Subject: Indoor delivery robot for apartment blocks

Hello,

We run the parcel rooms of some 200 apartment blocks. We want a wheeled indoor robot with two lockers that takes parcels to residents' doors and rides the existing lifts. We expect to buy 50 a year, at a works cost of about €15,000 each. You have a general machine and sheet-metal shop, and the usual outside suppliers for castings, mouldings, profiles, gears, printing, finishing and electronics.

Each locker takes a parcel of 180 x 350 x 350 mm and 15 kg, so 30 kg in all. Residents identify themselves at a touch screen or with a code on their phone. Parcels may be wet, and the water must stay out of the electronics.

The lifts are small. Over everything, the robot may be 700 mm wide, 800 long and 1,350 high, and weigh 100 kg empty. It drives at 1.2 m/s, and also sideways at 0.6 m/s, because many lobbies leave no room to turn. It meets ramps of 10 degrees, sills of 20 mm in either direction of travel, open stairs, and people.

We can't wire into the lifts, so the robot must press their buttons itself. They sit 850 to 1,050 mm above the floor and need up to 10 N. Whatever presses them will be bumped into, and must survive that.

It works 9 hours on a charge and refills overnight, within 10 hours. Our docks have two sprung contacts, 44 mm apart and 173 mm above the floor, that give 53.3 V at 5 A.

The emergency stop must not rely on software. A caretaker must be able to push a dead robot out of a lift. One technician should be able to change a wheel's drive on site without taking the lockers off.

Regards,
Operations, parcel services

## Design

**What the lobby asks of the wheels**

I start with the floor. I allow 90 kg for the empty robot, so 120 kg loaded, or 294 N a wheel on four wheels. A 10 degree ramp pulls back with 120 x 9.81 x sin 10° = 204 N.

Sideways travel rules out two driven wheels with castors. Mecanum wheels would save the steering, but sideways they roll on their rollers. On a 170 mm wheel these are about 30 mm thick, so their 15 mm radius can't climb a 20 mm sill. I choose four steered, driven wheels of 170 mm, which meet a sill the same way in both directions.

The ramp asks 204 / 4 x 0.085 = 4.3 N m a wheel. A bought 48 V hub motor gives 6 N m, 15 at a crawl, and has a 6 N m power-off brake inside. 1.2 m/s is 135 rpm, so it needs no gearbox. At a sill, two wheels climb while the other two push: 294 N x 54.8 mm = 16.1 N m must come from the wheel's own torque and the push at its axle. That works out at 9.1 N m each.

Steering of ±90 degrees is enough, since the wheels reverse, so the motor lead needs no slip ring. It runs up through a hollow kingpin with a 14 mm bore, which passes its 12 mm plug. Turning a standing tyre takes about 0.8 x 294 N x 55/4 mm = 3.2 N m. A flat servo with a 20:1 reducer and a 20:60 spur pair gives 10 N m, 20 at peak. A pin in the gear stops it at 95 degrees.

The wheel stands right under its kingpin, on one leg of 10 mm S355 plate, bent once. The worst case is the wheels turned across and the loaded robot shoved forward until it is about to tip, with 588 N on one wheel and 274 N sideways at the floor. That gives about 88 N m in the bend. Across the 51 mm left beside the lead's slot, this is about 104 MPa of the steel's 355. The lower of the two 7205 bearings, 27 mm apart, then sees 274 x 277 / 27 = 2.8 kN, well within its static rating of about 9 kN.

**A wheel drive that comes out sideways**

Four stiff wheels would not all stay on an uneven floor. Each module therefore slides ±10 mm on two 16 mm posts under coil springs, which carry 280 N together at mid travel. Swing arms would need pivots and a bigger well. The posts also tie the two decks together. Their seats in the lower deck are grooves open to the side, and both decks are slotted outward. With the covers off and four screws out, a module leaves with its posts, springs and wheel while the cabinet stays.

The decks are 5052 plate, 6 and 5 mm thick. In steel of the same thickness they would add some 13 kg and break the 100 kg limit. The steering housings are milled from 6061. A casting would still need its bearing, bush and gear bores machined, which is most of the work at 200 a year.

**Power kept low**

The docks' 53.3 V suits a 48 V lithium pack. I estimate 164 W under way, so 9 hours take 1,476 Wh. A 35 Ah pack holds 1,680 Wh, of which I use 1,510. It hangs between the axles in a folded tray, because height is what tips this robot. With the loaded mass centre at an estimated 515 mm and a 360 mm track, it tips at 180 / 515 = 0.35 g. Under way, drives and brakes reach 4 x 6 / 0.085 = 282 N, or 0.24 g; the 15 N m peak is kept for crawling over a sill.

**Seeing people and stairs**

Two lidars look out of a slot between base and cabinet. Four standoffs, the central cable duct and four 10 mm rods cross that slot. Standoffs and duct stand in the quarter behind each lidar that it doesn't scan, and a rod beside a lidar hides about 3.5 degrees. A scanner behind each side flap guards sideways travel. Eight drop sensors look down at 25 degrees and meet the floor 450 mm ahead of the wheels' contact and 330 beside it. Stopping on the level takes about 370 and 110 mm.

**Lockers and covers at 50 a year**

The cabinet is six sawn 20 x 20 profiles with laser-cut sheet between them. Both lockers open to the left, which leaves the front free for screen and code reader. Doors are 2 mm sheet with bonded stiffeners. If someone leans on an open front door's edge with 100 N, the stay pulls about 600 N; its 11.6 mm² beside the slot see 52 MPa, where 304 yields at about 205.

The cost aim decides the covers. One large injection tool at perhaps €50,000 would add €1,000 to each robot of the first year. I thermoform ABS instead. The skirt's two halves are identical, and so are the base cover's, so each pair comes from one tool. Small shapes such as lead covers, door pulls and the wrist head are printed in PA12 without tools. Loose ABS trays catch water in the lockers.

**Pressing a button, and being bumped**

A straight pusher with 300 mm of stroke would have to ride on a 200 mm lift, and would take the screen's place or a locker's. A slim arm folds flat at the front right edge instead. It has two links of 215 mm, a 50 mm tip, and its shoulder 838 mm up. At a button 1,050 mm high it still reaches about 330 mm ahead of the body.

A 10 N press there puts 10 x 0.212 = 2.1 N m on the shoulder. Even with its whole 0.6 kg at the tip, the level arm would ask 2.8. The servo is rated 4. The elbow, rated 1.8 N m, must stay within 180 mm of the finger's height; stretched to the top button it is about 106 mm below, so 1.1 N m.

Bumps come from the side. A rigid mount would pass them into the gears, so the shoulder hangs on a swivel. A die spring presses a plunger on a flat heel with 5 mm x 98 N/mm = 490 N. The arm stands firm up to about 8 N at the stretched finger, then swings 25 degrees aside and returns by itself.

**Stopping, and pushing it when dead**

The stop button acts through a safety relay. The drives brake at once, and the arm loses its supply. After 0.6 s timed contacts take off the torque and close the wheel brakes. A spring-return key switch frees the brakes from a small back-up battery.

**Leads and assembly**

One trunk climbs behind the rear locker to the roof. The arm's 5 mm lead bends beside shoulder and elbow, a 2.5 mm one beside the wrist, and between the joints they run partly inside the tubes. The chassis comes first, then battery and boards, the upper deck, and the bench-built modules from the sides. Wheels, base covers, cabinet, doors, roof and the tested arm follow.

**Check against the brief**

The changes asked for below aren't in the model that follows, and they all hold up its release.

- Size: met, of 700 x 800 x 1,350 mm it takes about 626 x 714 x 1,202 with the arm folded and its lead included, and about 637 x 720 with the wheels turned across. The wider track asked for below makes that 697 of the 700 mm allowed, which leaves the arm's clutch no width; to be measured.
- Mass: 80 kg is my target figure; adding up the pieces gives nearer 90. Both are within 100, but the wider base and the safety scanners take part of the 10 kg left; to be weighed with them.
- Parcels: met. The narrower rear locker is about 215 mm clear between lock and hinges, and about 430 high and deep, for 180 x 350 x 350.
- Payload: the shelf is laid out for 300 N; to be tested.
- Speeds and ramp: met on calculation, 4.3 of 6 N m, and at 1.2 m/s 204 x 1.2 / 4 = 61 of the hub motor's 200 W.
- Sills: 9.1 of 15 N m; grip to be tested.
- Stairs: 80 mm in hand ahead on the level; to be tested. Down a 10 degree ramp only (282 - 204) / 120 = 0.65 m/s² is left to brake with, and a stop from full speed would take over a metre. The controller therefore slows the robot to 0.5 m/s before any ramp down on its map. A stop then takes 190 mm and some 30 before the brakes bite, 220 of the 330 mm that the sensors see sideways.
- People: not yet met, and to be tested. The side scanners act through the safety relay but are plain area scanners, and the lidars ahead and behind act only through the controller. Safety scanners set low must guard all four ways through a safety relay; they cost more and need room.
- Touch screen and phone codes: met by layout, screen and code reader are on the front.
- Buttons: met for height, and for 10 N as long as the elbow stays within 180 mm of the finger's height. Bumps: not yet met, and to be tested.
- Running time 9.2 h by estimate; charging 35 / 5 = 7 h. Both to be tested. Four safety scanners of about 5 W, in place of two of 3 W, raise the 164 W under way to 178. Nine hours allow 1,510 / 9 = 168 W, so without a halt it would then miss them. Either the pack grows to at least 9 x 178 / 0.9 / 48 = 37.1 Ah, or you confirm that the robot stands about 15% of the time, which saves the 68 W of brakes and traction.
- Dock: met for spacing and height; the plates are centred 44 mm apart at 173 mm. They sit about 30 mm in from the rear edge, and I still have to ask you whether the dock's contacts reach that far; if not, the charge block must move out.
- Water: to be tested. The trays hold about 1.1 and 0.9 litres and reach out between the posts, to 231 mm from the middle and 1 mm from the mouth's sill. If they ended inside the posts, at 208 mm, a strip of 231 - 208 = 23 mm of shelf would lie bare at each mouth. What still runs down behind the sill falls about 70 mm outside the boards. Along each locker's front wall some 22 mm of shelf stay bare, and in the rear one the lock's leads pass through there to the lock board. Their 12 mm grommet is open round them, so it must be sealed or raised on a collar, and the test must wet these strips too.
- Emergency stop: met by layout, it doesn't rely on software. If the drives fail to brake, the robot runs on for 0.6 x 1.2 = 0.72 m before the relay closes the brakes; the risk assessment must show whether that delay is short enough.
- Pushing a dead robot: not yet met, and to be tested. The key frees the brakes without software, but the robot rolls only the way its wheels stand. A hand lever must be able to turn all four wheels from the lift's door; its reach to the far pair has to be tried, and the steering gear's resistance measured.
- Wheel drive change: met; with the base propped up, the covers off and the plugs pulled, it takes four screws.
- Cost: not costed; a priced parts list must be set against the €15,000 before release. Formed halves, laser-cut sheet and bought hub motors serve it.

Two weak spots must go. About 135 N sideways at the roof's edge lifts two wheels of the empty robot. The track must grow from 360 to about 480 mm, and the base with it, for 135 x 480 / 360 = 180 N, which adds a few kilograms and makes the width about 697 mm with the wheels across. That barely makes the usual fifth of the weight, 177 N, before the robot leans on its springs. The 3 N in hand are gone once its mass centre shifts 240 x 3 / 180 = 4 mm, which the springs allow, so an anti-roll bar must be worked out too, and a push at the roof has to confirm it. Past the swivel's stops, the arm's foot gives way at an estimated 25 to 35 N m. A slip clutch there must let go below 25 N m; it has to be sized and needs room.

Weak spots still open: bush friction is the suspension's only damping; if the robot rocks after a sill, it needs dampers. After a stop, a stretched arm sinks slowly and can pinch at the elbow, which needs a guard, and its servos are unsealed and need covers or sealed types. The roof fittings shade a quarter of the roof lidar's view; it must stand above them, and 1,350 - 1,202 = 148 mm are free for that.

design.py (build123d, millimetres) builds the pieces and their assembly, and ends with product, the parts list, where each made piece names the folder of its shop programs. Its other words: bodies: what moves as one, the first standing still; joins: how the copies of a body hold; joints: a tree, each at 0 in the pose drawn; stops: copies that meet at the end of a range; loops: pins that close a linkage; couples: gears, screws, belts and cables; followers: pushed along until they touch; rolls: how it runs on the floor; springs: their two ends; cables: drawn only; order: each copy with the way it comes from, and how far; show: about six seconds of the product at work; set: formed after fitting; along: threaded on before the wire is fixed; carries: the load of its use; yearly: how many are made in a year; spec: the ratings, loads, sizes and flows of such a product; drives: what moves each axis; tools: tool points with their payload. Part 1 of 5:

FILE: design.py
"""Parcel delivery robot: four steered hub motors, two lockers and a lift-button arm. It faces -y; its lockers open to +x."""
from functools import cache
from math import acos, copysign, cos, degrees, radians, sin, sqrt, tan

from build123d import *


WIDTH, LENGTH, CORNER_R = 500, 700, 62
TRACK, WHEELBASE = 360, 480
WALL, WALL_OVER, FLANGE_OVER = 3, 0.15, 0.05  # of all formed covers, and what a deep draw and a hot-bent flange may stand over
SIDES = (1, -1)
CORNERS = {"front left": (1, -1), "front right": (-1, -1), "rear left": (1, 1), "rear right": (-1, 1)}
PITCH = {2.5: 0.45, 3: 0.5, 4: 0.7, 5: 0.8, 6: 1, 8: 1.25}  # ISO metric coarse
CLEAR = {2.5: 2.9, 3: 3.4, 4: 4.5, 5: 5.5, 6: 6.6, 8: 9}  # ISO 273 medium
CLINCH_HOLE = {3: 4.2, 4: 5.4}
RIVET_HOLE, GROMMET_HOLE, PLUG_HOLE, STANDOFF_HOLE, THROUGH_STANDOFF_HOLE = 4.1, 16, 14, 7.2, 7.1
WASHER_T, LARGE_WASHER_T, SPACER_STUD = 0.8, 1, 6  # ISO 7089 and ISO 7093 M4; the male end of a hex spacer

# Wheel and carrier; x runs outward from the kingpin
WHEEL_D, WHEEL_W, HUB_D = 170, 55, 126
AXLE_Z = WHEEL_D / 2
AXLE_D, AXLE_FLATS, AXLE_END = 16, 14, 92
LEG_X, CARRIER_T, CARRIER_W, CARRIER_R = 71, 10, 64, 25
CARRIER_TOP = 188
HUB_LEAD, LEAD_SLOT, LEAD_SLOT_Z = 7, 13, 134  # the slot passes the lead's 12 mm plug
LEAD_COVER_W, LEAD_COVER_DEEP, LEAD_COVER_TOP = 46, 39, 162
GUARD_W, GUARD_T, GUARD_REACH, GUARD_NOSE, GUARD_WINGS = 19, 1.5, 42, 10, (18, 60)  # carries the lead over the tyre
GUARD_SCREWS = [(-GUARD_REACH, s * 21) for s in SIDES]  # beside the tyre, so that the guard goes on after motor and lead
LEAD_COVER_SCREWS = [(14, 116), (-14, 116)]

# Steering and suspension
LOWER_Z, LOWER_T, UPPER_Z, UPPER_T = 200, 6, 320, 5
LOWER_TOP, UPPER_TOP = LOWER_Z + LOWER_T, UPPER_Z + UPPER_T
TRAVEL, REBOUND_T, GEAR_COVER_T = 10, 3, 2
HOUSING_Z = LOWER_TOP + REBOUND_T + TRAVEL + GEAR_COVER_T
POCKET_H, MOTOR_H, HOUSING_H = 22, 31, 64  # above the housing's underside
TOWER_R, HOUSING_R = 33, 14
HOUSING_PLAN = [(54, 32), (14, 80), (-16, 80), (-88, 30), (-88, -30), (-16, -80), (14, -80), (54, -32)]
GEAR_COVER_SCREWS = [(34, 45), (34, -45), (-46, 40), (-46, -40)]
MODULE, GEAR_TEETH, PINION_TEETH, BACKLASH = 1.5, 60, 20, 0.1
CENTRES = MODULE * (GEAR_TEETH + PINION_TEETH) / 2
GEAR_W, GEAR_HUB_H, GEAR_HUB_D, GEAR_BORE, GEAR_KEY = 12, 16, 38, 28, 6
GEAR_Z = HOUSING_Z + POCKET_H - GEAR_HUB_H
PINION_W, PINION_BORE, PINION_KEY, KEY_L = 14, 12, 4, 12
PINION_Z = GEAR_Z - 1
STOP_R, STOP_D, STOP_ANGLE, STEER_RANGE = 35, 6, 95, 90
BEARING_BORE, BEARING_D, BEARING_W = 25, 52, 15  # 7205
KINGPIN_BORE, FLANGE_D, FLANGE_T, FLANGE_PCD, SPIGOT_D, SHANK_D = 14, 56, 10, 44, 30, 35
NUT_H, RING_BORE, RING_D, RING_H = 7, 20, 34, 8  # KM5 nut, encoder ring
READER_SCREWS, READER_H = [(38, 9), (38, -9)], 17
REDUCER_D, REDUCER_L, REDUCER_PILOT, REDUCER_PCD, STEER_MOTOR_L = 42, 55, 36, 58, 37
REDUCER_FLANGE, REDUCER_FLANGE_T, REDUCER_THREAD = 50, 6, 11  # screwed on from above; the pinion passes the pilot's bore
POST_Y, POST_D, BUSH_D, BUSH_L, BUSH_PLAY = 62, 16, 18, 15, 0.1  # POM-lined bushes leave 0.04 to 0.13 on an h6 shaft
POST_PILOT, POST_SEAT, POST_EDGE = 1.5, 16.02, 0.5  # milled grooves in the lower deck set the posts' spacing; their tops float until the module runs free
KINGPIN_WAY, MOTOR_WAY, WAY_PAST = 48, 60, 10  # slots and grooves open to the side: with four screws out, a module slides out with its posts, springs and wheel
POSTS = [(0, POST_Y), (0, -POST_Y)]
SEAT_DEEP, SLEEVE_D, SLEEVE_FLANGE_D, SLEEVE_FLANGE_T = 6, 20, 28, 2
SPRING_D, SPRING_WIRE, SPRING_COILS, SPRING_FREE = 27, 3, 4.5, 49.5  # 13.3 N/mm: 280 N a wheel at mid travel
BUMP_H, BUMP_SQUEEZE, BUMP_GRIP = 10, 4, 0.5  # the bump ring takes the end of the travel; it and the rebound washer are stretched onto the post
SPRING_Z = HOUSING_Z + HOUSING_H - SEAT_DEEP
SPRING_FITTED = UPPER_Z - SLEEVE_FLANGE_T - SPRING_Z
SLEEVE_L, SLEEVE_BORE = UPPER_Z - SPRING_Z - TRAVEL - BUMP_H + BUMP_SQUEEZE, POST_D + 0.2

# Base
SKIRT_Z, SKIRT_TOP, SKIRT_DRAFT, SKIRT_FLANGE = LOWER_Z - WALL, 285, 3, 28
HALF_SEAM = 1  # skirt and base cover are halves that pull off fore and aft, to bare fuses, controller, drives and their plugs
BAND_Z, BAND_TOP, PLINTH_TOP, COVER_DRAFT = 286, 335, 364, 3
PLINTH_W, PLINTH_L, PLINTH_R, PLINTH_FLANGE = 420, 610, 40, 15
LID_TOP, LID_LAP = 368, 7  # the plinth's lid stays when the halves come off
COVER_SCREW_X, COVER_SCREW_YS = 222, (60, 285)
SLOT_W, SLOT_H, SLOT_Z = 140, 22, 308  # the depth camera looks through it
WINDOW_W, WINDOW_H, WINDOW_T, WINDOW_SCREW = 172, 26, 2, 78
LAMP_L, LAMP_H, LAMP_DEEP, LAMP_Z, LAMP_X, LAMP_Y, LAMP_SCREW, LAMP_HOLE = 120, 20, 10, 348, 105, 165, 52, 7
LIDAR_Y, LIDAR_D, LIDAR_H = -288, 60, 60
FLAP_X, FLAP_T, FLAP_Z, FLAP_TOP_L, FLAP_FOOT_L, FLAP_SCREW_Y, FLAP_SCREW_Z = 233, 2, 95, 326, 234, 135, 182
# Inside the base
DECK_W, DECK_L, DECK_R = 474, 674, 50
WEB_T, WEB_L, WEB_SCREW, WEB_THREAD, WEB_X, WEB_Y = 10, 100, 40, 14, 228, 135
BATTERY_W, BATTERY_L, BATTERY_H, BATTERY_Z, PAD_T, PAD_FITTED = 300, 180, 150, 102, 5, 3.5
PAD_L, PAD_W, PAD_X, PAD_Y = 150, 20, 135, 76  # foam strips, close to the trays' bends
TRAY_T, TRAY_FLANGE, TRAY_SCREW_X, TRAY_SCREW_Y = 2, 22, 150, 108
HAT_L, HAT_FOOT, HAT_SCREW_X, HAT_SCREW_Y = 160, 24, 168, 55
HAT_Z = BATTERY_Z + BATTERY_H + PAD_FITTED
BOARD_T, BOARD_LIFT = 1.6, 8
POWER_BOARD_W, POWER_BOARD_L, BOARD_EDGE = 180, 120, 5
POWER_BOARD_Z = HAT_Z + TRAY_T + BOARD_LIFT
POWER_PLUGS = {"battery": (-66, 40), "contactor": (-44, -2), "logic": (-78, 14), "arm": (50, -39), "precharge": (35, 19),
               "dock": (-48.5, -41), "cord": (-77.5, -41), "sense": (-63, -54.5),
               **{corner: (sx * 20, sy * 39) for corner, (sx, sy) in CORNERS.items()}}
DRIVE_X, DRIVE_Y = 110, 90
# Two drop sensors to a corner meet the floor 450 ahead of the tyre and 330 beside it; a stop takes 370 from 1.2 m/s and 110 from 0.6 m/s
DROP_AIMS, DROP_Z, DROP_DIP = [(75, 300, 17), (196, 135, 50)], 192, 25  # x, y and toe-out
DROP_D, DROP_L, DROP_W, DROP_T, DROP_SLOT, DROP_SCREW = 12, 36, 26, 2, (-38, 8), (8, 17)
CHARGE_Y, CHARGE_W, CHARGE_L, CHARGE_H, CHARGE_SCREW, CHARGE_SLEEVE = 300, 90, 40, 50, 28, 14
CONTACT_W, CONTACT_H, CONTACT_T, CONTACT_X, CONTACT_Z = 38, 44, 2, 22, -27  # side by side, and taller than the suspension's travel
CONTACT_HOLES, CONTACT_LEAD_X = [(14, 15), (14, -15)], 6
SPACER_X, SPACER_Y = 185, 195
FLANK_X, FLANK_Z, FLANK_BRACKET_W, FLANK_FOOT, FLANK_SCREW_Y = 186, 135, 56, 18, 48  # a scanner hangs behind each flap and looks out under it, 85 above the floor
STANDOFF_D = 25
STANDOFF_AT = (180, 88)  # between the lidars, in the 90 degrees behind each that it doesn't scan
ROD_D, ROD_AT = 10, (165, 280)  # slim rods carry the cabinet's corners; each hides 3.5 degrees, 24 mm at 150 from the body
DUCT_D, DUCT_BORE = 50, 46
CAMERA_Y, CAMERA_SCREW, LIDAR_PCD = -329, 47.5, 44
ENDS = [Rot(Z=turn) for turn in (0, 180)]  # the base's rear has lidar, depth camera and lamps as its front has
# Bought units on two ears: width, length, height
DRIVE, CONTACTOR, RELAY, CONTROLLER = (70, 120, 26), (40, 44, 56), (45, 100, 50), (100, 80, 28)
CONVERTER, AMPLIFIER, COMPUTER, ROUTER, ARM_ADAPTER = (60, 74, 32), (60, 80, 25), (110, 150, 45), (80, 100, 28), (20, 60, 16)
EAR, EAR_T = 6, 3
CONTACTOR_AT, RELAY_AT, CONTROLLER_AT = (-58, -178), (8, -215), (0, 210)

# Cabinet frame
FLOOR_Z, FLOOR_T, FRAME_H, TOP_T, PROFILE = 391, 5, 700, 4, 20
FLOOR_TOP = FLOOR_Z + FLOOR_T
TOP_Z = FLOOR_TOP + FRAME_H
HEAD_Z = TOP_Z + TOP_T
FRAME_X, FRONT_POST, MIDDLE_POST, REAR_POST = 222, -208, 72, 338
FRAME_POSTS = [(sx * FRAME_X, y) for y in (FRONT_POST, MIDDLE_POST, REAR_POST) for sx in SIDES]
FRAME_SIDE, FRAME_FRONT, FRAME_REAR = FRAME_X + PROFILE / 2, FRONT_POST - PROFILE / 2, REAR_POST + PROFILE / 2
SHEET_W = 2 * FRAME_SIDE - 2
BULKHEAD_T, DIVIDER_T, SHELF_T, SHELF_TOP = 2, 1.5, 2, 643
DIVIDER_FOOT_W, DIVIDER_RIVET, DIVIDER_SCREW_ZS, RIVET_XS, SHELF_RIVET_Z = 330, 10, (675, 1078), (-140, 0, 140), 627
LOCKERS = [(FRONT_POST + PROFILE / 2, MIDDLE_POST - PROFILE / 2), (MIDDLE_POST + PROFILE / 2 + DIVIDER_T, REAR_POST - PROFILE / 2 - DIVIDER_T)]  # from face to face
LINER_FLANGE, LINER_RIVET_X, LINER_RIVET_PITCH = 16, -220, 100
DRIP_W, DRIP_X, DRIP_H, DRIP_WALL, DRIP_YS = 439, 11.5, 12, 1.8, [(-196, 58), (105, 323)]  # out between the posts to the mouth; each tray holds about a litre
CHIMNEY_X, CHIMNEY_W = -188, 42  # the trunk runs up behind the rear divider
BULKHEAD_HOLE_X, BULKHEAD_HOLE_Z, VOID_Y = 120, 560, -250  # leads rise between bulkhead and front panel
CLIP_Z, CLAMP_ZS = 720, (720, 1040)
CONVERTERS_AT, BACKUP_AT, AMPLIFIER_AT, LOCK_BOARD_AT = [(-120, -135), (-120, 5), (-120, 145)], (110, -110), (110, 200), (110, 30)
ARM_RELAY, ARM_RELAY_AT = (40, 60, 40), (-30, 150)
LOCK_BOARD_W, LOCK_BOARD_L = 100, 80
LOCK_PLUGS = {"supply": (-40, 14), "bus": (-40, -10), "front lock": (-14, -32), "rear lock": (16, -32), "lamps": (40, -2), "sonar": (16, 32), "audio": (-14, 32)}
COMPUTER_AT, ROUTER_AT = (-105, -50), (100, 150)

# Side surrounds and doors
SIDE_X, RIM_X, CREST_R, RECESS_DRAFT = WIDTH / 2, 200, 5, 5
RECESS_X = FRAME_SIDE + WALL
SIDE_Z, SEAM_Y, SEAM_KNEE_Z, SEAM_R, SEAM_ANGLE, SEAM_CORNER_R = 388, -254, 860, 650, 20, 80
BAND_WIDTHS = [(0, 101), (250, 94), (470, 78), (630, 65), (700, 57), (750, 39), (800, 32), (1400, 32)]  # along the seam from its foot
SKIN_T, SEAM_GAP, DOOR_GAP, DOOR_Z = 2, 2, 4.5, 643
SKIN_X = SIDE_X - SKIN_T
PULL_Z, PULL_H, PULL_W, FITTING_PITCH = 884, 80, 9, 55
PULL_HOOK = 6  # the pocket runs on behind the skin, which is its lip
DOOR_RANGES = (95, 105)  # the front door stops outside the rear door's sweep
HINGE_X, HINGE_BEHIND, HINGE_LAP, HINGE_LEG, HINGE_ZS, HINGE_SCREW = 244, 4, 4, 3, (720, 1030), 27
HINGE_STUDS = [(-32, 12), (-32, -12)]
HINGE_YS = [face + HINGE_BEHIND for _, face in LOCKERS]
STAY_L, STAY_W, STAY_T, STAY_SLOT_FROM, STAY_PIVOT, STAY_PIN_X = 160, 11, 2, 26, (-7, -90), -38  # places are from the hinge's pin
STAY_PIN_D, STAY_PIN_L, LUG_T, LUG_W, LUG_STUDS = 5, 3, 3, 44, [(14, 1106), (-14, 1106)]
DOOR_ENDS = [y + HINGE_LAP for y in HINGE_YS]
DOOR_STARTS = [SEAM_Y + SEAM_GAP, DOOR_ENDS[0] + DOOR_GAP]
OPENINGS, OPENING_Z = [(start, face + 1.5) for start, (_, face) in zip((-194, 102), LOCKERS)], (655, 1102)
LOCK_W, LOCK_T, LOCK_H, BOLT_X, BOLT_TRAVEL = 60, 16, 76, 216, 7
LOCK_YS = [FRAME_FRONT - BULKHEAD_T - LOCK_T / 2, MIDDLE_POST + PROFILE / 2 + DIVIDER_T + LOCK_T / 2]
LOCK_STUDS = [(180, PULL_Z + 28), (200, PULL_Z - 28)]
EJECTOR_D, EJECTOR_L, EJECTOR_Z, EJECTOR_TRAVEL = 8, 34, -19, 20  # the latch's sprung rod throws the freed door's edge 22 out
STRIKER_T, STRIKER_BOLT, STRIKER_OFF = 2, 22, 1.4  # off centre by half its swing in the latch's mouth
STRIKER_W, STRIKER_DEEP, STRIKER_ZS, BOLT_SQUARE = 34, 12, (655, 1020), 6.5  # a channel that stiffens the door's free edge, on DIN 603 M6 bolts
STIFFENER_L, STIFFENER_W, STIFFENER_H, STIFFENER_T, STIFFENER_AHEAD = 184, 52, 14, 1.5, 108  # one astride each hinge leaf
BUFFERS, BUFFER_L = [(y - 8.5, z) for y in LOCK_YS for z in (740, 950)], SKIN_X - RECESS_X  # they take a slammed door
PANEL_STANDOFFS = [(y, z) for y in (-170, 300) for z in (440, 600)]
RELEASE_AT = (-234, 417)
LEFT_SCREWS = [(y, z) for y in (FRONT_POST, MIDDLE_POST, REAR_POST) for z in (470, 690, 1040)]
RIGHT_SCREWS = [(FRONT_POST, 470), (FRONT_POST, 690), *[(y, z) for y in (MIDDLE_POST, REAR_POST) for z in (470, 1030)]]

# Front, hood and roof
FRONT_Y, FRONT_W, FRONT_Z, FRONT_TOP, CROWN_R, CROWN_ANGLE, FRONT_CORNER_R = -356, 396, 380, 955, 1200, 8.5, 14
FRONT_STEP_Z, FRONT_SCREW_ZS, BULKHEAD_SCREW_Z = 835, (450, 800), 1060
HOOD_Y, HOOD_Z, HOOD_TILT, HOOD_W, HOOD_DEEP, HOOD_DRAFT = -362, 968, 20, 386, 86, 3
ROOF_Z, ROOF_T, ROOF_FRONT, ROOF_REAR, ROOF_FLANGE = HEAD_Z + 60, 2, -196.5, FRAME_REAR - 3.5, 12
SEAL_T, SIDE_SEAL_W, FRONT_SEAL_W, REAR_SEAL_W = 5, 15, 12, 8  # foam tape round the roof
SCREEN_AT, SCREEN_W, SCREEN_H, SCREEN_BACK = (27, 117), 285, 157, 28  # glass over a 12.5 inch display of 277 x 156
SCREEN_CASE, SCREEN_CASE_Y = (302, 182), 111
VESA, VESA_Y = 75, 95  # VESA 75
READER_AT, READER_W, READER_TALL = (-156, 168), 44, 56
SCANNER_SCREWS = [(READER_AT[0] + dx, 122) for dx in (-15, 15)]
BRACKET_T, BRACKET_W, BRACKET_SCREWS, HOOD_TAB_Y, HOOD_TAB_Z = 2, 364, [(x, -205) for x in (-100, 0, 100)], 28, -16
HOOD_POSTS = [(sx * 155, -210) for sx in SIDES]
ROOF_POSTS = [(sx * 150, y) for sx in SIDES for y in (-160, 70, 312)]
ROOF_CAMERA_AT, ROOF_LIDAR_AT, ANTENNA_AT, BEACON_AT, STOP_AT = (0, -146), (0, 62), (0, 192), (-90, 133), (140, -37)
ROOF_UNIT_SCREW = 22
# Rear cover
REAR_T, REAR_SCREW_ZS = 2, (430, 750, 1060)
FAN_X, FAN_Z, FAN, FAN_PITCH, BUTTON_X = 110, 1130, 50, 40, 30
SPEAKER_X, SPEAKER_Z, SPEAKER, SPEAKER_PITCH, SONAR_X, SONAR_Z = 90, 560, 66, 53, 180, 430
SOCKET_AT = (0, 500)

# Arm
ARM_X, SHOULDER_Y, SHOULDER_Z, UPPER_ARM, FOREARM, FOREARM_AHEAD = -337, -272, 838, 215, 215, 36
UPPER_W, UPPER_DEEP, UPPER_WALL, FORE_W, FORE_WALL = 40, 35, 3, 30, 2
UPPER_START, UPPER_SHORT, FORE_SHORT = 26, 17, 18  # the tubes end short of the axes
FORK_T, FORK_R, FORK_ZS, FORK_RIVETS = 2, 14, (-76, -32), [(x, z) for x in (-10, 10) for z in (-42, -66)]
MAGNET_Z, MAGNET_H = -115, 3
# Breakaway: a die spring presses a plunger on the shoulder block's flat heel with 490 N. The arm stands without play up to 4.4 N m, 8 N sideways at the
# stretched finger; above that it swings aside, the finger by up to 225, at less than 6 N m, and comes back by itself
SWIVEL_AHEAD, SWIVEL_RANGE, SWIVEL_W, SWIVEL_H, SWIVEL_NOSE, SWIVEL_SCREW = 32, 25, 36, 46, 9, (12, 16)
BLOCK_W, BLOCK_H, HEEL, HEEL_W, BLOCK_WALL = 40, 33, 8, 18, 6
SWIVEL_PIN_D, SWIVEL_PIN_L, SWIVEL_BUSH_D, SWIVEL_BUSH_L, SWIVEL_BUSH_FLANGE, SWIVEL_BUSH_PRESS = 8, 45, 10, 9.5, 1, 0.04
PLUNGER_D, PLUNGER_FACE, PLUNGER_TRAVEL, DIE_SPRING_D = 26, 4, 3.5, 20  # ISO 10243, 20 x 25, fitted at 20
YOKE_W, YOKE_R, YOKE_SCREW = 44, 14, 7
HEAD_W, HEAD_R, HEAD_NOSE, FINGER_X, TIP_CAMERA_X, FINGER_REACH, FINGER_TRAVEL = 36, 14, 34, -9, 8, 50, 5
# Servos: case width, thickness, nose and tail from the axis, horn diameter, bolt circle and thread
SHOULDER_SERVO, ELBOW_SERVO, WRIST_SERVO = (44, 34, 16, 44, 24, 18, 3), (33.8, 28, 12, 34, 22, 15, 3), (25.8, 20, 10, 31, 17, 12, 2.5)
PLAY = 0.2  # of each servo in its tube or fork, and of the forearm in the yoke
HORN_T, ELBOW_CASE_SCREWS, WRIST_CASE_SCREWS, TAIL_SCREW = 2, [(8, 26), (-8, 26)], [(5, -25), (-5, -25)], 13.5
ARM_BRACKET_T, ARM_FLANGE, ARM_WEB_Y, ARM_SCREW_ZS, ARM_LEAD_AT = 4, 20, -186, (835, 900, 965, 1030), (-233, 880)
PACKER_T, PACKER_ZS = 4, (820, 1046)  # stands in a window of the surround, so that the arm is clamped on metal
ARM_LEAD, ARM_SLOT, UPPER_SLOTS, FORE_SLOTS, COLUMN_LEAD_Z = 5, (24, 10), (-96, -152), (55, 150), 885  # the slots pass the lead's plugs
COLUMN_X, COLUMN_FRONT, COLUMN_Z, COLUMN_STEP_Z, COLUMN_TOP = (-252, -296, -310), -252, 864, 995, 1050
COLUMN_SCREWS, ADAPTER_AT = [(-264, 902), (-274, 1030)], (-281, 950)
COLUMN_BUFFER_Y, COLUMN_BUFFER_ZS = -240, (1028, 965)

X, Y, Z = Vector(1, 0, 0), Vector(0, 1, 0), Vector(0, 0, 1)
LOW, HIGH = (Align.CENTER, Align.CENTER, Align.MIN), (Align.CENTER, Align.CENTER, Align.MAX)
CUT = Mode.SUBTRACT


# Features

def block(x0, x1, y0, y1, z0, z1, mode=Mode.ADD):
    with Locations(((x0 + x1) / 2, (y0 + y1) / 2, (z0 + z1) / 2)):
        Box(abs(x1 - x0), abs(y1 - y0), abs(z1 - z0), mode=mode)


def rod(d, z0, z1, at=((0, 0),), mode=Mode.ADD):
    with Locations(*[(x, y, z0) for x, y in at]):
        Cylinder(d / 2, z1 - z0, align=LOW, mode=mode)


def seats(out, level, points):
    """Places on the face at that level which looks toward out; the points are its other two coordinates, in the order x, y, z."""
    k = [abs(v) for v in out].index(1)
    return [Plane((*p[:k], level, *p[k:]), x_dir=X if k == 2 else Z, z_dir=out).location for p in points]


def drill(places, d, depth):
    with Locations(*places):
        Cylinder(d / 2, depth, align=HIGH, mode=CUT)


def tap(places, m, depth):
    """A blind thread, with its core hole four pitches deeper."""
    drill(places, m, depth)
    drill(places, m - PITCH[m], depth + 4 * PITCH[m])


def countersink(places, m, depth):
    """For an ISO 10642 head."""
    drill(places, CLEAR[m], depth)
    with Locations(*places):
        Cone(m / 2, 1.12 * m, 0.62 * m, align=HIGH, mode=CUT)


def turned(*points):
    """Revolves an outline of (radius, z) about Z."""
    revolve(Plane.XZ * Face(Wire.make_polygon(points)), Axis.Z)


def outline(points, r=0):
    face = Face(Wire.make_polygon(points))
    face = face if face.normal_at().Z > 0 else Face(Wire.make_polygon(points[::-1]))
    return face.fillet_2d(r, face.vertices()) if r else face


def bent(start, ahead, up, width, t, *steps):
    """Sheet, width wide about start, that runs ahead with its thickness below up. A number is a flat; (inner radius, angle) is a bend, toward up if positive."""
    at, way, top, bottom = Vector(0, 0), X, [], []
    for step in steps:
        side = Z.cross(way)
        if isinstance(step, tuple):
            r, angle = step
            centre = at + side * (r if angle > 0 else -r - t)
            swing = lambda p, share: centre + (p - centre).rotate(Axis.Z, angle * share)
            for edges, p in ((top, at), (bottom, at - side * t)):
                edges.append(Edge.make_three_point_arc(p, swing(p, 0.5), swing(p, 1)))
            at, way = swing(at, 1), way.rotate(Axis.Z, angle)
        else:
            for edges, p in ((top, at), (bottom, at - side * t)):
                edges.append(Edge.make_line(p, p + way * step))
            at += way * step
    ends = [Edge.make_line((0, 0), (0, -t)), Edge.make_line(at, at - Z.cross(way) * t)]
    across = ahead.cross(up)
    plane = Plane(Vector(start) - across * width / 2, x_dir=ahead, z_dir=across)
    extrude(plane * Face(Wire([*top, *bottom, *ends])), amount=width, dir=across)


def mirrored(x, y):
    return [(sx * x, sy * y) for sx, sy in CORNERS.values()]


def circle_of(pcd, count, start=45):
    return [(pcd / 2 * cos(a), pcd / 2 * sin(a)) for a in (radians(start + 360 * k / count) for k in range(count))]


def shifted(points, *origins):
    return [(ox + x, oy + y) for ox, oy in origins for x, y in points]


def ears(unit):
    w, l, _ = unit
    return [(s * (w / 2 + EAR), s * (l / 2 - 10)) for s in SIDES]


def board_holes(w, l):
    return mirrored(w / 2 - BOARD_EDGE, l / 2 - BOARD_EDGE)


# Places that several pieces share

MODULES = [Pos(sx * TRACK / 2, sy * WHEELBASE / 2) * Rot(Z=0 if sx > 0 else 180) for sx, sy in CORNERS.values()]
KINGPINS, STANDOFFS, RODS = mirrored(TRACK / 2, WHEELBASE / 2), mirrored(*STANDOFF_AT), mirrored(*ROD_AT)
GUIDE_POSTS = shifted(POSTS, *KINGPINS)
WEBS = [*[Pos(0, s * WEB_Y) for s in SIDES], *[Pos(s * WEB_X, 0) * Rot(Z=90) for s in SIDES]]
WEB_SCREWS = [*mirrored(WEB_SCREW, WEB_Y), *mirrored(WEB_X, WEB_SCREW)]
SKIRT_SIDE_SCREWS = mirrored(230, 72)
SKIRT_SCREWS = [*SKIRT_SIDE_SCREWS, *mirrored(100, 330)]
DRIVES = [Pos(sx * DRIVE_X, sy * DRIVE_Y, UPPER_TOP) * Rot(Z=0 if sy > 0 else 180) for sx, sy in CORNERS.values()]
DRIVE_SCREWS = shifted(ears(DRIVE), *mirrored(DRIVE_X, DRIVE_Y))
LOWER_UNIT_SCREWS = [*shifted(ears(CONTACTOR), CONTACTOR_AT), *shifted(ears(RELAY), RELAY_AT), *shifted(ears(CONTROLLER), CONTROLLER_AT)]
BAY_UNIT_SCREWS = [*shifted(ears(CONVERTER), *CONVERTERS_AT, BACKUP_AT), *shifted(ears(AMPLIFIER), AMPLIFIER_AT), *shifted(ears(ARM_RELAY), ARM_RELAY_AT)]
HEAD_UNIT_SCREWS = [*shifted(ears(COMPUTER), COMPUTER_AT), *shifted(ears(ROUTER), ROUTER_AT)]
CHARGE_SCREWS = [(s * CHARGE_SCREW, CHARGE_Y - 6) for s in SIDES]
CAMERA_HOLES, CAMERA_SCREWS = [(s * CAMERA_SCREW, 0) for s in SIDES], mirrored(CAMERA_SCREW, CAMERA_Y)
LIDAR_HOLES = circle_of(LIDAR_PCD, 3, 90)
LIDAR_SCREWS = [(s * x, s * y) for s in SIDES for x, y in shifted(LIDAR_HOLES, (0, LIDAR_Y))]
FLANKS, FLANK = [(s * FLANK_X, 0) for s in SIDES], Pos(0, 0, FLANK_Z) * Rot(Z=90) * Rot(Y=180)
FLANK_SCANNERS = [Pos(*at) * end * FLANK for at, end in zip(FLANKS, ENDS)]
FLANK_FEET = [(0, s * FLANK_SCREW_Y) for s in SIDES]
FLANK_SCREWS = shifted(FLANK_FEET, *FLANKS)
WINDOW = Pos(0, (SLOT_Z - BAND_Z) * tan(radians(COVER_DRAFT)) - LENGTH / 2, SLOT_Z) * Rot(X=90 - COVER_DRAFT)
WINDOW_HOLES = [(s * WINDOW_SCREW, 0) for s in SIDES]
WINDOW_SCREWS = [WINDOW * Pos(*hole) for hole in WINDOW_HOLES]
COVER_SCREWS = [at for y in COVER_SCREW_YS for at in mirrored(COVER_SCREW_X, y)]
DROPS = [Pos(sx * x, sy * y) * Rot(Z=-sx * (toe if sy > 0 else 180 - toe)) for x, y, toe in DROP_AIMS for sx, sy in CORNERS.values()]  # each looks along its y
DROP_AIM, DROP_HOLES = Pos(0, 0, DROP_Z) * Rot(X=-90 - DROP_DIP), [(s * DROP_SCREW[0], DROP_SCREW[1]) for s in SIDES]
DROP_SCREWS = [(at.X, at.Y) for drop in DROPS for at in ((drop * Pos(*hole)).position for hole in DROP_HOLES)]
LOCK_BOARD_POSTS = shifted(board_holes(LOCK_BOARD_W, LOCK_BOARD_L), LOCK_BOARD_AT)
ROOF_UNIT_SCREWS = shifted([(ROOF_UNIT_SCREW, 0), (-ROOF_UNIT_SCREW, 0)], ROOF_CAMERA_AT, ROOF_LIDAR_AT, ANTENNA_AT)


def lamp_seat(turn, along, reach):
    """On the drafted wall of the plinth; turn 0 is the front."""
    inset = (LAMP_Z - BAND_TOP) * tan(radians(COVER_DRAFT))
    return Rot(Z=turn) * Pos(along, inset - reach, LAMP_Z) * Rot(X=90 - COVER_DRAFT)


BLUE_LAMPS = [*[lamp_seat(0, s * LAMP_X, PLINTH_L / 2) for s in SIDES], *[lamp_seat(s * 90, -s * LAMP_Y, PLINTH_W / 2) for s in SIDES]]
RED_LAMPS = [ENDS[1] * lamp for lamp in BLUE_LAMPS]
LAMPS = [*BLUE_LAMPS, *RED_LAMPS]
LAMP_SCREWS = [lamp * Pos(s * LAMP_SCREW, 0, -WALL) * Rot(X=180) for lamp in LAMPS for s in SIDES]
DIVIDERS = [Pos(0, MIDDLE_POST + PROFILE / 2, SHELF_TOP), Pos(0, REAR_POST - PROFILE / 2, SHELF_TOP) * Rot(Z=180)]
DIVIDER_RIVETS = [(x, y) for y in (MIDDLE_POST + PROFILE / 2 - DIVIDER_RIVET, REAR_POST - PROFILE / 2 + DIVIDER_RIVET) for x in RIVET_XS]
HINGES = [(y, z) for y in HINGE_YS for z in HINGE_ZS]
HINGE_SCREWS = [(FRAME_X, z + s * HINGE_SCREW) for z in HINGE_ZS for s in SIDES]
LINER_RIVETS = [[(LINER_RIVET_X, (y0 + y1) / 2 + n * LINER_RIVET_PITCH) for n in (-1, 0, 1)] for y0, y1 in LOCKERS]
FITTINGS = [(y + STRIKER_BOLT, PULL_Z + s * FITTING_PITCH / 2) for y in LOCK_YS for s in SIDES]


def stay_pin(angle):
    """Where the stay's slot ends when the door stands at that angle."""
    pivot = Vector(STAY_PIVOT).rotate(Axis.Z, angle)
    return Vector(STAY_PIN_X, pivot.Y - sqrt(STAY_L ** 2 - (pivot.X - STAY_PIN_X) ** 2))


LUG_TOP = TOP_Z - STAY_PIN_L
STAY_PIVOTS = [Vector(HINGE_X, y) + STAY_PIVOT for y in HINGE_YS]
STAY_PINS = [Vector(HINGE_X, y) + stay_pin(angle) for y, angle in zip(HINGE_YS, DOOR_RANGES)]
STAYS = [Plane(pivot + Z * (LUG_TOP + 0.2), x_dir=pin - pivot, z_dir=Z) for pivot, pin in zip(STAY_PIVOTS, STAY_PINS)]
STAY_SCREWS = [(pin.X, pin.Y) for pin in STAY_PINS]
DOOR_STUDS = [[*shifted(HINGE_STUDS, *HINGES[2 * k:2 * k + 2]), *shifted(LUG_STUDS, (pivot.Y, 0))] for k, pivot in enumerate(STAY_PIVOTS)]
HOOD = Pos(0, HOOD_Y, HOOD_Z) * Rot(X=90 - HOOD_TILT)  # x across the screen, y up it, z out of it
HOOD_H = (ROOF_Z + WALL - HOOD_Z) / cos(radians(HOOD_TILT))
HOOD_SIDE_SCREWS = [Pos(s * (HOOD_W / 2 - HOOD_TAB_Z * tan(radians(HOOD_DRAFT))), HOOD_TAB_Y, HOOD_TAB_Z) * Rot(Y=s * (90 - HOOD_DRAFT)) for s in SIDES]
VESA_SCREWS = shifted(mirrored(VESA / 2, VESA / 2), (SCREEN_AT[0], VESA_Y))
FANS, SPEAKERS = [(s * FAN_X, FAN_Z) for s in SIDES], [(s * SPEAKER_X, SPEAKER_Z) for s in SIDES]
FAN_SCREWS = shifted([(s * FAN_PITCH / 2, s * FAN_PITCH / 2) for s in SIDES], *FANS)
SPEAKER_SCREWS = shifted([(s * SPEAKER_PITCH / 2, s * SPEAKER_PITCH / 2) for s in SIDES], *SPEAKERS)
BUTTONS, SONARS = [(s * BUTTON_X, FAN_Z) for s in SIDES], [(s * SONAR_X, SONAR_Z) for s in SIDES]
SHOULDER = Pos(ARM_X, SHOULDER_Y, SHOULDER_Z)
SWIVEL = Pos(ARM_X, ARM_WEB_Y - SWIVEL_AHEAD, SHOULDER_Z)
ELBOW = SHOULDER * Pos(0, 0, -UPPER_ARM)
WRIST = ELBOW * Pos(0, -FOREARM_AHEAD, FOREARM)


def on_posts(zs):
    return [(s * FRAME_X, z) for s in SIDES for z in zs]


def both_sides(width, points):
    return [seat for s in SIDES for seat in seats(X * s, s * width / 2, points)]


def horn_screws(servo):
    return circle_of(servo[5], 4 if servo[6] == 3 else 2, 45 if servo[6] == 3 else 90)


# Wheel modules

GEAR_ROOM, PINION_ROOM, SHOULDER_BORE, STOP_DEEP, LEAD_IN = MODULE * (GEAR_TEETH + 2) + 4, 38, BEARING_D - 6, 5, 0.4
BEARING_SEAT = BEARING_D - 0.02  # N7 for 7205
REDUCER_SCREWS = shifted(circle_of(REDUCER_PCD, 4), (-CENTRES, 0))


def tower_plan(grow=0):
    with BuildSketch() as plan:
        Circle(TOWER_R + grow)
        SlotCenterToCenter(2 * POST_Y, 34 + 2 * grow, rotation=90)
        with Locations((24, 0)):
            RectangleRounded(44 + 2 * grow, 32 + 2 * grow, 5 + grow)  # pad of the encoder's reader
    return plan.sketch


def stop_groove():
    with BuildSketch(Plane.XY.offset(POCKET_H)) as groove:
        SlotArc(Edge.make_circle(STOP_R, start_angle=-STOP_ANGLE, end_angle=STOP_ANGLE), STOP_D + 1)
    return groove.sketch


def make_steering_housing():
    with BuildPart() as housing:
        extrude(outline(HOUSING_PLAN, HOUSING_R), amount=MOTOR_H)
        with BuildSketch(Plane.XY.offset(MOTOR_H)) as tower:
            add(tower_plan())
            fillet([v for v in tower.vertices() if abs(Vector(v.X, v.Y).length - TOWER_R) < 0.01 and abs(v.Y) > 1], 7)
        extrude(amount=HOUSING_H - MOTOR_H)
        rod(GEAR_ROOM, 0, POCKET_H, mode=CUT)
        rod(PINION_ROOM, 0, POCKET_H, [(-CENTRES, 0)], CUT)
        rod(SHOULDER_BORE, 0, HOUSING_H, mode=CUT)
        for z in (POCKET_H, HOUSING_H - BEARING_W):
            rod(BEARING_SEAT, z, z + BEARING_W, mode=CUT)
        extrude(stop_groove(), amount=STOP_DEEP, dir=Z, mode=CUT)
        rod(REDUCER_PILOT + 0.05, POCKET_H, MOTOR_H, [(-CENTRES, 0)], CUT)
        rod(4 - PITCH[4], 0, MOTOR_H, REDUCER_SCREWS, CUT)
        drill(seats(Z, MOTOR_H, REDUCER_SCREWS), 4, REDUCER_THREAD)
        rod(BUSH_D, 0, HOUSING_H, POSTS, CUT)  # H7 for the bushes
        drill(seats(Z, HOUSING_H, POSTS), SPRING_D + 2, SEAT_DEEP)
        tap(seats(-Z, 0, GEAR_COVER_SCREWS), 4, 10)
        tap(seats(Z, HOUSING_H, READER_SCREWS), 3, 10)
        for z, up in ((POCKET_H, Z), (HOUSING_H, -Z)):  # lead-ins
            with Locations(*seats(-up, z, [(0, 0)])):
                Cone(BEARING_SEAT / 2, BEARING_SEAT / 2 + LEAD_IN, LEAD_IN, align=HIGH, mode=CUT)
    return housing.part


def make_gear_cover():
    with BuildPart() as cover:
        extrude(outline(HOUSING_PLAN, HOUSING_R), amount=GEAR_COVER_T)
        rod(SHANK_D + 1, 0, GEAR_COVER_T, mode=CUT)
        rod(POST_D + 1, 0, GEAR_COVER_T, POSTS, CUT)
        rod(CLEAR[4], 0, GEAR_COVER_T, GEAR_COVER_SCREWS, CUT)
    return cover.part


GEAR_SEAT = GEAR_Z - CARRIER_TOP  # heights on the kingpin
NUT_SEAT = HOUSING_Z + HOUSING_H - CARRIER_TOP
RING_SEAT = NUT_SEAT + NUT_H + 1
KINGPIN_TOP = RING_SEAT + RING_H + 1
KEY_AT, KEY_DEEP, BORE_MOUTH = GEAR_SEAT + 7.5, 3.5, 5.5
JOURNAL_AT, RELIEF_AT, RELIEF_D, RELIEF_W, SPIGOT_H = GEAR_SEAT + GEAR_HUB_H - 0.5, NUT_SEAT - 4, 22.8, 3, 2
SEAT_D, JOURNAL_D = GEAR_BORE - 0.02, BEARING_BORE + 0.008  # g6 for the gear, k6 for the bearings


def make_kingpin():
    bore, seat, journal, crest = KINGPIN_BORE / 2, SEAT_D / 2, JOURNAL_D / 2, BEARING_BORE / 2
    with BuildPart() as pin:
        turned((bore + BORE_MOUTH, -SPIGOT_H), (SPIGOT_D / 2 - 0.5, -SPIGOT_H), (SPIGOT_D / 2 - 0.1, 0.4 - SPIGOT_H), (SPIGOT_D / 2 - 0.1, 0), (FLANGE_D / 2 - 0.5, 0), (FLANGE_D / 2, 0.5),
               (FLANGE_D / 2, FLANGE_T - 0.5), (FLANGE_D / 2 - 0.5, FLANGE_T), (SHANK_D / 2, FLANGE_T), (SHANK_D / 2, GEAR_SEAT - 0.5), (SHANK_D / 2 - 0.5, GEAR_SEAT),
               (seat, GEAR_SEAT), (seat, JOURNAL_AT - 0.5), (seat - 0.5, JOURNAL_AT), (journal, JOURNAL_AT), (journal, RELIEF_AT),
               (RELIEF_D / 2, RELIEF_AT), (RELIEF_D / 2, RELIEF_AT + RELIEF_W), (crest, RELIEF_AT + RELIEF_W), (crest, RING_SEAT - 1), (crest - 1, RING_SEAT),  # M25 x 1.5
               (RING_BORE / 2, RING_SEAT), (RING_BORE / 2, KINGPIN_TOP - 0.5), (RING_BORE / 2 - 0.5, KINGPIN_TOP), (bore + 1, KINGPIN_TOP), (bore, KINGPIN_TOP - 1), (bore, BORE_MOUTH - SPIGOT_H))
        rod(6, 0, FLANGE_T, circle_of(FLANGE_PCD, 4), CUT)
        with BuildSketch(Plane.XZ.offset(-GEAR_BORE / 2)):
            with Locations((0, KEY_AT)):
                SlotOverall(KEY_L, GEAR_KEY, rotation=90)  # DIN 6885
        extrude(amount=KEY_DEEP, mode=CUT)
    return pin.part


def tooth_gaps(teeth):
    """The gaps of a 20 degree involute gear with a tooth on +x."""
    pitch, tip, root = MODULE * teeth / 2, MODULE * (teeth / 2 + 1), MODULE * (teeth / 2 - 1.25)
    base, involute = pitch * cos(radians(20)), lambda a: tan(a) - a
    half = lambda r: radians(90 / teeth) + BACKLASH / 2 / pitch - involute(radians(20)) + involute(acos(min(base / r, 1)))
    point = lambda r, s, share=1: Vector(r * cos(half(r) * share), s * r * sin(half(r) * share))
    low = root + 0.4 * MODULE
    radii = [low + (tip + 0.2 - low) * k / 4 for k in range(5)]
    flanks = [Edge.make_spline([point(r, s) for r in radii]) for s in SIDES]
    bottom = Edge.make_spline([point(low, 1), point(root + 0.1 * MODULE, 1, 0.66), point(root, 0), point(root + 0.1 * MODULE, -1, 0.66), point(low, -1)])
    gap = Face(Wire([*flanks, bottom, Edge.make_line(point(radii[-1], 1), point(radii[-1], -1))]))
    return [Rot(Z=360 * (k + 0.5) / teeth) * gap for k in range(teeth)]


GEAR_KEYWAY, PINION_KEYWAY = GEAR_BORE / 2 + 2.8, PINION_BORE / 2 + 1.8  # DIN 6885
KEYWAY_R, GEAR_HUB_R = 0.5, 0.8  # against cracks in the quench
LIGHTENING_D, LIGHTENING_HOLES = 14, circle_of(59, 4)


def keyway(key, to):
    return outline([(key / 2, 0), (key / 2, to), (-key / 2, to), (-key / 2, 0)], KEYWAY_R)


def make_steering_gear():
    tip, bore = MODULE * (GEAR_TEETH / 2 + 1), GEAR_BORE / 2
    with BuildPart() as gear:
        turned((bore + 0.5, 0), (tip, 0), (tip, GEAR_W), (GEAR_HUB_D / 2, GEAR_W), (GEAR_HUB_D / 2, GEAR_HUB_H), (bore + 0.5, GEAR_HUB_H), (bore, GEAR_HUB_H - 0.5), (bore, 0.5))
        fillet(gear.edges().filter_by_position(Axis.Z, GEAR_W, GEAR_W).filter_by(GeomType.CIRCLE).sort_by(SortBy.RADIUS)[0], GEAR_HUB_R)
        extrude(tooth_gaps(GEAR_TEETH), amount=GEAR_W, dir=Z, mode=CUT)
        extrude(keyway(GEAR_KEY, GEAR_KEYWAY), amount=GEAR_HUB_H, dir=Z, mode=CUT)
        rod(LIGHTENING_D, 0, GEAR_W, LIGHTENING_HOLES, CUT)
        rod(STOP_D, 0, GEAR_W, [(STOP_R, 0)], CUT)
    return gear.part


def make_steering_pinion():
    tip, bore = MODULE * (PINION_TEETH / 2 + 1), PINION_BORE / 2
    with BuildPart() as pinion:
        turned((bore + 0.4, 0), (tip, 0), (tip, PINION_W), (bore + 0.4, PINION_W), (bore, PINION_W - 0.4), (bore, 0.4))
        extrude(tooth_gaps(PINION_TEETH), amount=PINION_W, dir=Z, mode=CUT)
        extrude(keyway(PINION_KEY, PINION_KEYWAY), amount=PINION_W, dir=Z, mode=CUT)
    return pinion.part


def make_wheel_carrier():
    half, knee = CARRIER_W / 2, CARRIER_TOP - CARRIER_T - CARRIER_R
    with BuildPart() as carrier:
        bent((0, 0, CARRIER_TOP - CARRIER_T), -X, -Z, CARRIER_W, CARRIER_T, LEG_X - CARRIER_R, (CARRIER_R, 90), knee - AXLE_Z)
        rod(CARRIER_W, CARRIER_TOP - CARRIER_T, CARRIER_TOP)
        with BuildSketch(Plane.YZ.offset(-LEG_X)):
            with Locations((0, AXLE_Z)):
                Circle(half)
        extrude(amount=-CARRIER_T)
        with BuildSketch(Plane.YZ.offset(-LEG_X)):
            with Locations((0, AXLE_Z)):
                Circle(AXLE_D / 2 + 0.15)
                Rectangle(AXLE_FLATS + 0.3, 2 * AXLE_D, mode=Mode.INTERSECT)
        extrude(amount=-CARRIER_T, mode=CUT)
        rod(SPIGOT_D, CARRIER_TOP - CARRIER_T, CARRIER_TOP, mode=CUT)
        block(0, -LEG_X - CARRIER_T, -LEAD_SLOT / 2, LEAD_SLOT / 2, LEAD_SLOT_Z, CARRIER_TOP, CUT)  # the motor's lead lies in it
        drill(seats(-X, -LEG_X - CARRIER_T, [(0, LEAD_SLOT_Z)]), LEAD_SLOT, CARRIER_T)
        drill(seats(Z, CARRIER_TOP, circle_of(FLANGE_PCD, 4)), CLEAR[6], CARRIER_T)
        drill([*seats(-X, -LEG_X - CARRIER_T, LEAD_COVER_SCREWS), *seats(Z, CARRIER_TOP, GUARD_SCREWS)], 4, CARRIER_T)
    return carrier.part


LEAD_COVER = Plane((-LEG_X - CARRIER_T, 0, 0), x_dir=-Y, z_dir=-X).location


def make_lead_cover():
    foot = AXLE_Z - LEAD_COVER_W / 2
    with BuildPart() as cover:
        for inset, mode in ((0, Mode.ADD), (2, CUT)):
            with BuildSketch():
                with Locations((0, (foot + LEAD_COVER_TOP) / 2)):
                    RectangleRounded(LEAD_COVER_W - 2 * inset, LEAD_COVER_TOP - foot - 2 * inset, 20 - inset)
            shape = extrude(amount=LEAD_COVER_DEEP - inset, mode=Mode.PRIVATE)
            add(shape.fillet(12 - inset, shape.edges().group_by(Axis.Z)[-1]), mode=mode)
        rod(12, 0, LEAD_COVER_DEEP - 2, LEAD_COVER_SCREWS)
        rod(8.5, 4, LEAD_COVER_DEEP, LEAD_COVER_SCREWS, CUT)
        rod(CLEAR[4], 0, 4, LEAD_COVER_SCREWS, CUT)
    return cover.part


def make_lead_guard():
    root = 2 * GUARD_T - GUARD_REACH
    with BuildPart() as guard:
        with BuildSketch():
            with Locations((CARRIER_R - LEG_X, 0)):
                RectangleRounded(*GUARD_WINGS, 4, align=(Align.MIN, Align.CENTER))  # the wings end where the carrier's bend begins
            with Locations((root, 0)):
                Rectangle(GUARD_WINGS[0], GUARD_W + 4, align=(Align.MAX, Align.CENTER), mode=CUT)  # relief beside the bend
        extrude(amount=GUARD_T)
        bent((GUARD_NOSE, 0, 0), -X, -Z, GUARD_W, GUARD_T, GUARD_NOSE + GUARD_REACH, (2 * GUARD_T, 45), 10)
        rod(CLEAR[4], 0, GUARD_T, GUARD_SCREWS, CUT)
    return guard.part


POST_L = UPPER_Z - LOWER_TOP + POST_PILOT


def make_guide_post():
    r = POST_D / 2
    with BuildPart() as post:
        turned((0, 0), (r - POST_EDGE, 0), (r, POST_EDGE), (r, POST_L - POST_EDGE), (r - POST_EDGE, POST_L), (0, POST_L))
        tap([*seats(-Z, 0, [(0, 0)]), *seats(Z, POST_L, [(0, 0)])], 6, 14)
    return post.part


def make_stop_sleeve():
    length, bore = SLEEVE_L, SLEEVE_BORE / 2
    with BuildPart() as sleeve:
        turned((bore, 0), (SLEEVE_FLANGE_D / 2, 0), (SLEEVE_FLANGE_D / 2, SLEEVE_FLANGE_T), (SLEEVE_D / 2, SLEEVE_FLANGE_T),
               (SLEEVE_D / 2, length - 0.4), (SLEEVE_D / 2 - 0.4, length), (bore, length))
    return sleeve.part


def make_suspension_spring():
    """The room that its coils take"""
    return ring(SPRING_D, SPRING_D - 2 * SPRING_WIRE, SPRING_FITTED)


def make_rebound_washer():
    return ring(28, POST_D - BUMP_GRIP, REBOUND_T)


def ring(outer, inner, height):
    with BuildPart() as part:
        rod(outer, 0, height)
        rod(inner, 0, height, mode=CUT)
    return part.part


# Chassis

def ways_out(width, points):
    """A slot from each point out through the deck's side."""
    with BuildSketch() as ways:
        for x, y in points:
            with Locations((copysign(DECK_W / 2 + WAY_PAST + abs(x), x) / 2, y)):
                SlotCenterToCenter(DECK_W / 2 + WAY_PAST - abs(x), width)
    return ways.sketch


def deck_plan(width, points):
    with BuildSketch() as plan:
        RectangleRounded(DECK_W, DECK_L, DECK_R)
        add(ways_out(width, points), mode=CUT)
        fillet([v for v in plan.vertices() if abs(abs(v.Y) - WHEELBASE / 2) < width / 2 + 1 and abs(v.X) > TRACK / 2 + 1], 4)
    return plan.sketch

def make_lower_deck(seated=True):
    with BuildPart() as deck:
        with BuildSketch():
            add(deck_plan(KINGPIN_WAY, KINGPINS))
            RectangleRounded(BATTERY_W + 4, BATTERY_L + 4, 3, mode=CUT)
            with Locations(*KINGPINS):
                Circle(FLANGE_D / 2 + 4, mode=CUT)
            with Locations((0, CHARGE_Y)):
                Circle(CHARGE_SLEEVE / 2, mode=CUT)
            with Locations(*FLANKS):
                Circle(PLUG_HOLE / 2, mode=CUT)
            with Locations(*[drop * Pos(0, sum(DROP_SLOT) / 2) for drop in DROPS]):
                RectangleRounded(DROP_W + 4, DROP_SLOT[1] - DROP_SLOT[0], 2, mode=CUT)
        extrude(amount=LOWER_T)
        countersink(seats(-Z, 0, GUIDE_POSTS), 6, LOWER_T)
        countersink(seats(-Z, 0, WEB_SCREWS), 5, LOWER_T)
        rod(5, 0, LOWER_T, [*mirrored(TRAY_SCREW_X, TRAY_SCREW_Y), *mirrored(HAT_SCREW_X, HAT_SCREW_Y)], CUT)
        rod(4, 0, LOWER_T, [*SKIRT_SCREWS, *LOWER_UNIT_SCREWS, *CHARGE_SCREWS, *DROP_SCREWS], CUT)
        if seated:
            extrude(Pos(0, 0, LOWER_T) * ways_out(POST_SEAT, GUIDE_POSTS), amount=POST_PILOT, dir=-Z, mode=CUT)
    return deck.part


def make_drop_bracket():
    t, dip = DROP_T, radians(DROP_DIP)
    tab = (LOWER_TOP - t + t * sin(dip) - DROP_Z) / cos(dip)
    knee, end = tab * sin(dip) + t * cos(dip), DROP_SCREW[1] + 7
    with BuildPart() as bracket:
        bent((0, end, LOWER_TOP), -Y, -Z, DROP_W, t, end - knee, (t, 90 - DROP_DIP), tab + 10)
        drill([DROP_AIM], DROP_D + 0.2, t)
        drill(seats(Z, LOWER_TOP + t, DROP_HOLES), CLEAR[4], t)
    return bracket.part


def make_upper_deck():
    with BuildPart() as deck:
        with BuildSketch():
            add(deck_plan(MOTOR_WAY, mirrored(TRACK / 2 - CENTRES, WHEELBASE / 2)))
            RectangleRounded(100, 110, 10, mode=CUT)
            with Locations((0, 195), (0, -195)):
                RectangleRounded(130, 80, 15, mode=CUT)
        extrude(amount=UPPER_T)
        for d, points in ((CLEAR[8], STANDOFFS), (CLEAR[6], [*GUIDE_POSTS, *RODS]), (CLEAR[5], WEB_SCREWS), (CLEAR[4], CAMERA_SCREWS), (CLEAR[3], LIDAR_SCREWS),
                          (THROUGH_STANDOFF_HOLE, COVER_SCREWS), (4, [*DRIVE_SCREWS, *mirrored(SPACER_X, SPACER_Y)])):
            rod(d, 0, UPPER_T, points, CUT)
    return deck.part


def make_deck_web():
    height = UPPER_Z - LOWER_TOP
    with BuildPart() as web:
        with BuildSketch():
            Rectangle(WEB_L, height)
            RectangleRounded(64, 84, 10, mode=CUT)
        extrude(amount=WEB_T / 2, both=True)
        for s in SIDES:
            tap(seats(Y * s, s * height / 2, [(WEB_SCREW, 0), (-WEB_SCREW, 0)]), 5, WEB_THREAD)
    return web.part


TRAY_Y, TRAY_FLOOR = BATTERY_L / 2 + 2, BATTERY_Z - PAD_FITTED


def make_battery_tray():
    t, floor, end = TRAY_T, TRAY_FLOOR, FLAP_X - 2 * TRAY_T
    top = LOWER_Z - 2 * t
    with BuildPart() as tray:
        for s in SIDES:
            bent((0, 0, floor), Y * s, Z, 2 * end, t, TRAY_Y - t, (t, 90), top - floor - t)
            bent((0, s * (TRAY_Y + t), top), Z, Y * s, 2 * TRAY_SCREW_X + 24, t, (t, 90), TRAY_FLANGE)
            for sx in SIDES:
                bent((sx * end, s * (TRAY_Y + t), FLAP_SCREW_Z - 2), X * sx, Y * s, 24, t, (t, 90), FLAP_SCREW_Y + 9 - TRAY_Y - 2 * t)
        drill(seats(Z, LOWER_Z, mirrored(TRAY_SCREW_X, TRAY_SCREW_Y)), CLEAR[5], t)
        drill(seats(Z, floor, SKIRT_SIDE_SCREWS), 16, t)  # the driver's way to the skirt's screws
        drill(seats(Z, floor, FLANKS), LIDAR_D + 2, t)
        drill(seats(Z, floor, FLANK_SCREWS), CLEAR[4], t)
        drill(both_sides(2 * FLAP_X, [(s * FLAP_SCREW_Y, FLAP_SCREW_Z) for s in SIDES]), CLINCH_HOLE[4], t)
    return tray.part


def make_scanner_bracket():
    t = TRAY_T
    with BuildPart() as hat:
        for s in SIDES:
            bent((0, 0, FLANK_Z), Y * s, -Z, FLANK_BRACKET_W, t, LIDAR_D / 2 + t, (t, 90), FLANK_Z - TRAY_FLOOR - 3 * t, (t, -90), FLANK_FOOT)
        drill([FLANK * Pos(*at) for at in LIDAR_HOLES], CLEAR[3], t)
        drill([FLANK], PLUG_HOLE, t)
        drill(seats(Z, TRAY_FLOOR + t, FLANK_FEET), CLINCH_HOLE[4], t)
    return hat.part


def mirrored_loop(x, y):
    return [(x, y), (-x, y), (-x, -y), (x, -y)]


def make_power_tray():
    t = TRAY_T
    with BuildPart() as tray:
        for s in SIDES:
            bent((0, 0, HAT_Z), X * s, -Z, HAT_L, t, BATTERY_W / 2, (t, 90), HAT_Z - LOWER_TOP - 3 * t, (t, -90), HAT_FOOT - t)
        drill(seats(Z, LOWER_TOP + t, mirrored(HAT_SCREW_X, HAT_SCREW_Y)), CLEAR[5], t)
        drill(seats(Z, HAT_Z + t, board_holes(POWER_BOARD_W, POWER_BOARD_L)), CLINCH_HOLE[3], t)
    return tray.part


def bare_board(w, l):
    with BuildPart() as board:
        with BuildSketch():
            RectangleRounded(w, l, 3)
            with Locations(*board_holes(w, l)):
                Circle(1.6, mode=CUT)
        extrude(amount=BOARD_T)
    return board.part


def make_power_board():
    return bare_board(POWER_BOARD_W, POWER_BOARD_L)


def make_lock_board():
    return bare_board(LOCK_BOARD_W, LOCK_BOARD_L)


CONTACT_SCREWS = [(s * (CONTACT_X + x), CONTACT_Z + z) for s in SIDES for x, z in CONTACT_HOLES]


def make_charge_block():
    with BuildPart() as part:
        extrude(outline(mirrored_loop(CHARGE_W / 2, CHARGE_L / 2), 3), amount=-CHARGE_H)
        rod(CHARGE_SLEEVE - 0.6, 0, LOWER_T + 3)  # guards the leads through the deck
        rod(CHARGE_SLEEVE - 4, -4, LOWER_T + 3, mode=CUT)
        block(-9, 9, -10, CHARGE_L / 2 - 4, -4, -CHARGE_H, CUT)
        for x, y in CHARGE_SCREWS:
            drill(seats(Z, 0, [(x, y - CHARGE_Y)]), CLEAR[4], 6)
            drill(seats(-Z, -CHARGE_H, [(x, y - CHARGE_Y)]), 14, CHARGE_H - 6)
        drill(seats(Y, CHARGE_L / 2, CONTACT_SCREWS), 2.3, 10)
        drill(seats(Y, CHARGE_L / 2, [(s * CONTACT_LEAD_X, CONTACT_Z) for s in SIDES]), 6, 4)
    return part.part


def make_charge_contact():
    with BuildPart() as contact:
        with BuildSketch():
            RectangleRounded(CONTACT_W, CONTACT_H, 3)
            with Locations(*CONTACT_HOLES):
                Circle(1.6, mode=CUT)
        extrude(amount=CONTACT_T)
    return contact.part


def pillar(d, m, depth):
    r, length = d / 2, FLOOR_Z - UPPER_TOP
    with BuildPart() as part:
        turned((0, 0), (r - 0.5, 0), (r, 0.5), (r, length - 0.5), (r - 0.5, length), (0, length))
        tap([*seats(-Z, 0, [(0, 0)]), *seats(Z, length, [(0, 0)])], m, depth)
    return part.part


def make_cabinet_standoff():
    return pillar(STANDOFF_D, 8, 18)


def make_corner_rod():
    return pillar(ROD_D, 6, 14)


def make_cable_duct():
    r, bore, length = DUCT_D / 2 - 0.1, DUCT_BORE / 2, FLOOR_TOP - LID_TOP + WALL
    with BuildPart() as duct:
        turned((bore + 1, 0), (r + 5, 0), (r + 5, 2), (r, 2), (r, length + 1.5), (r - 0.5, length + 2), (bore + 0.7, length + 2), (bore, length + 1.3), (bore, 1))
    return duct.part
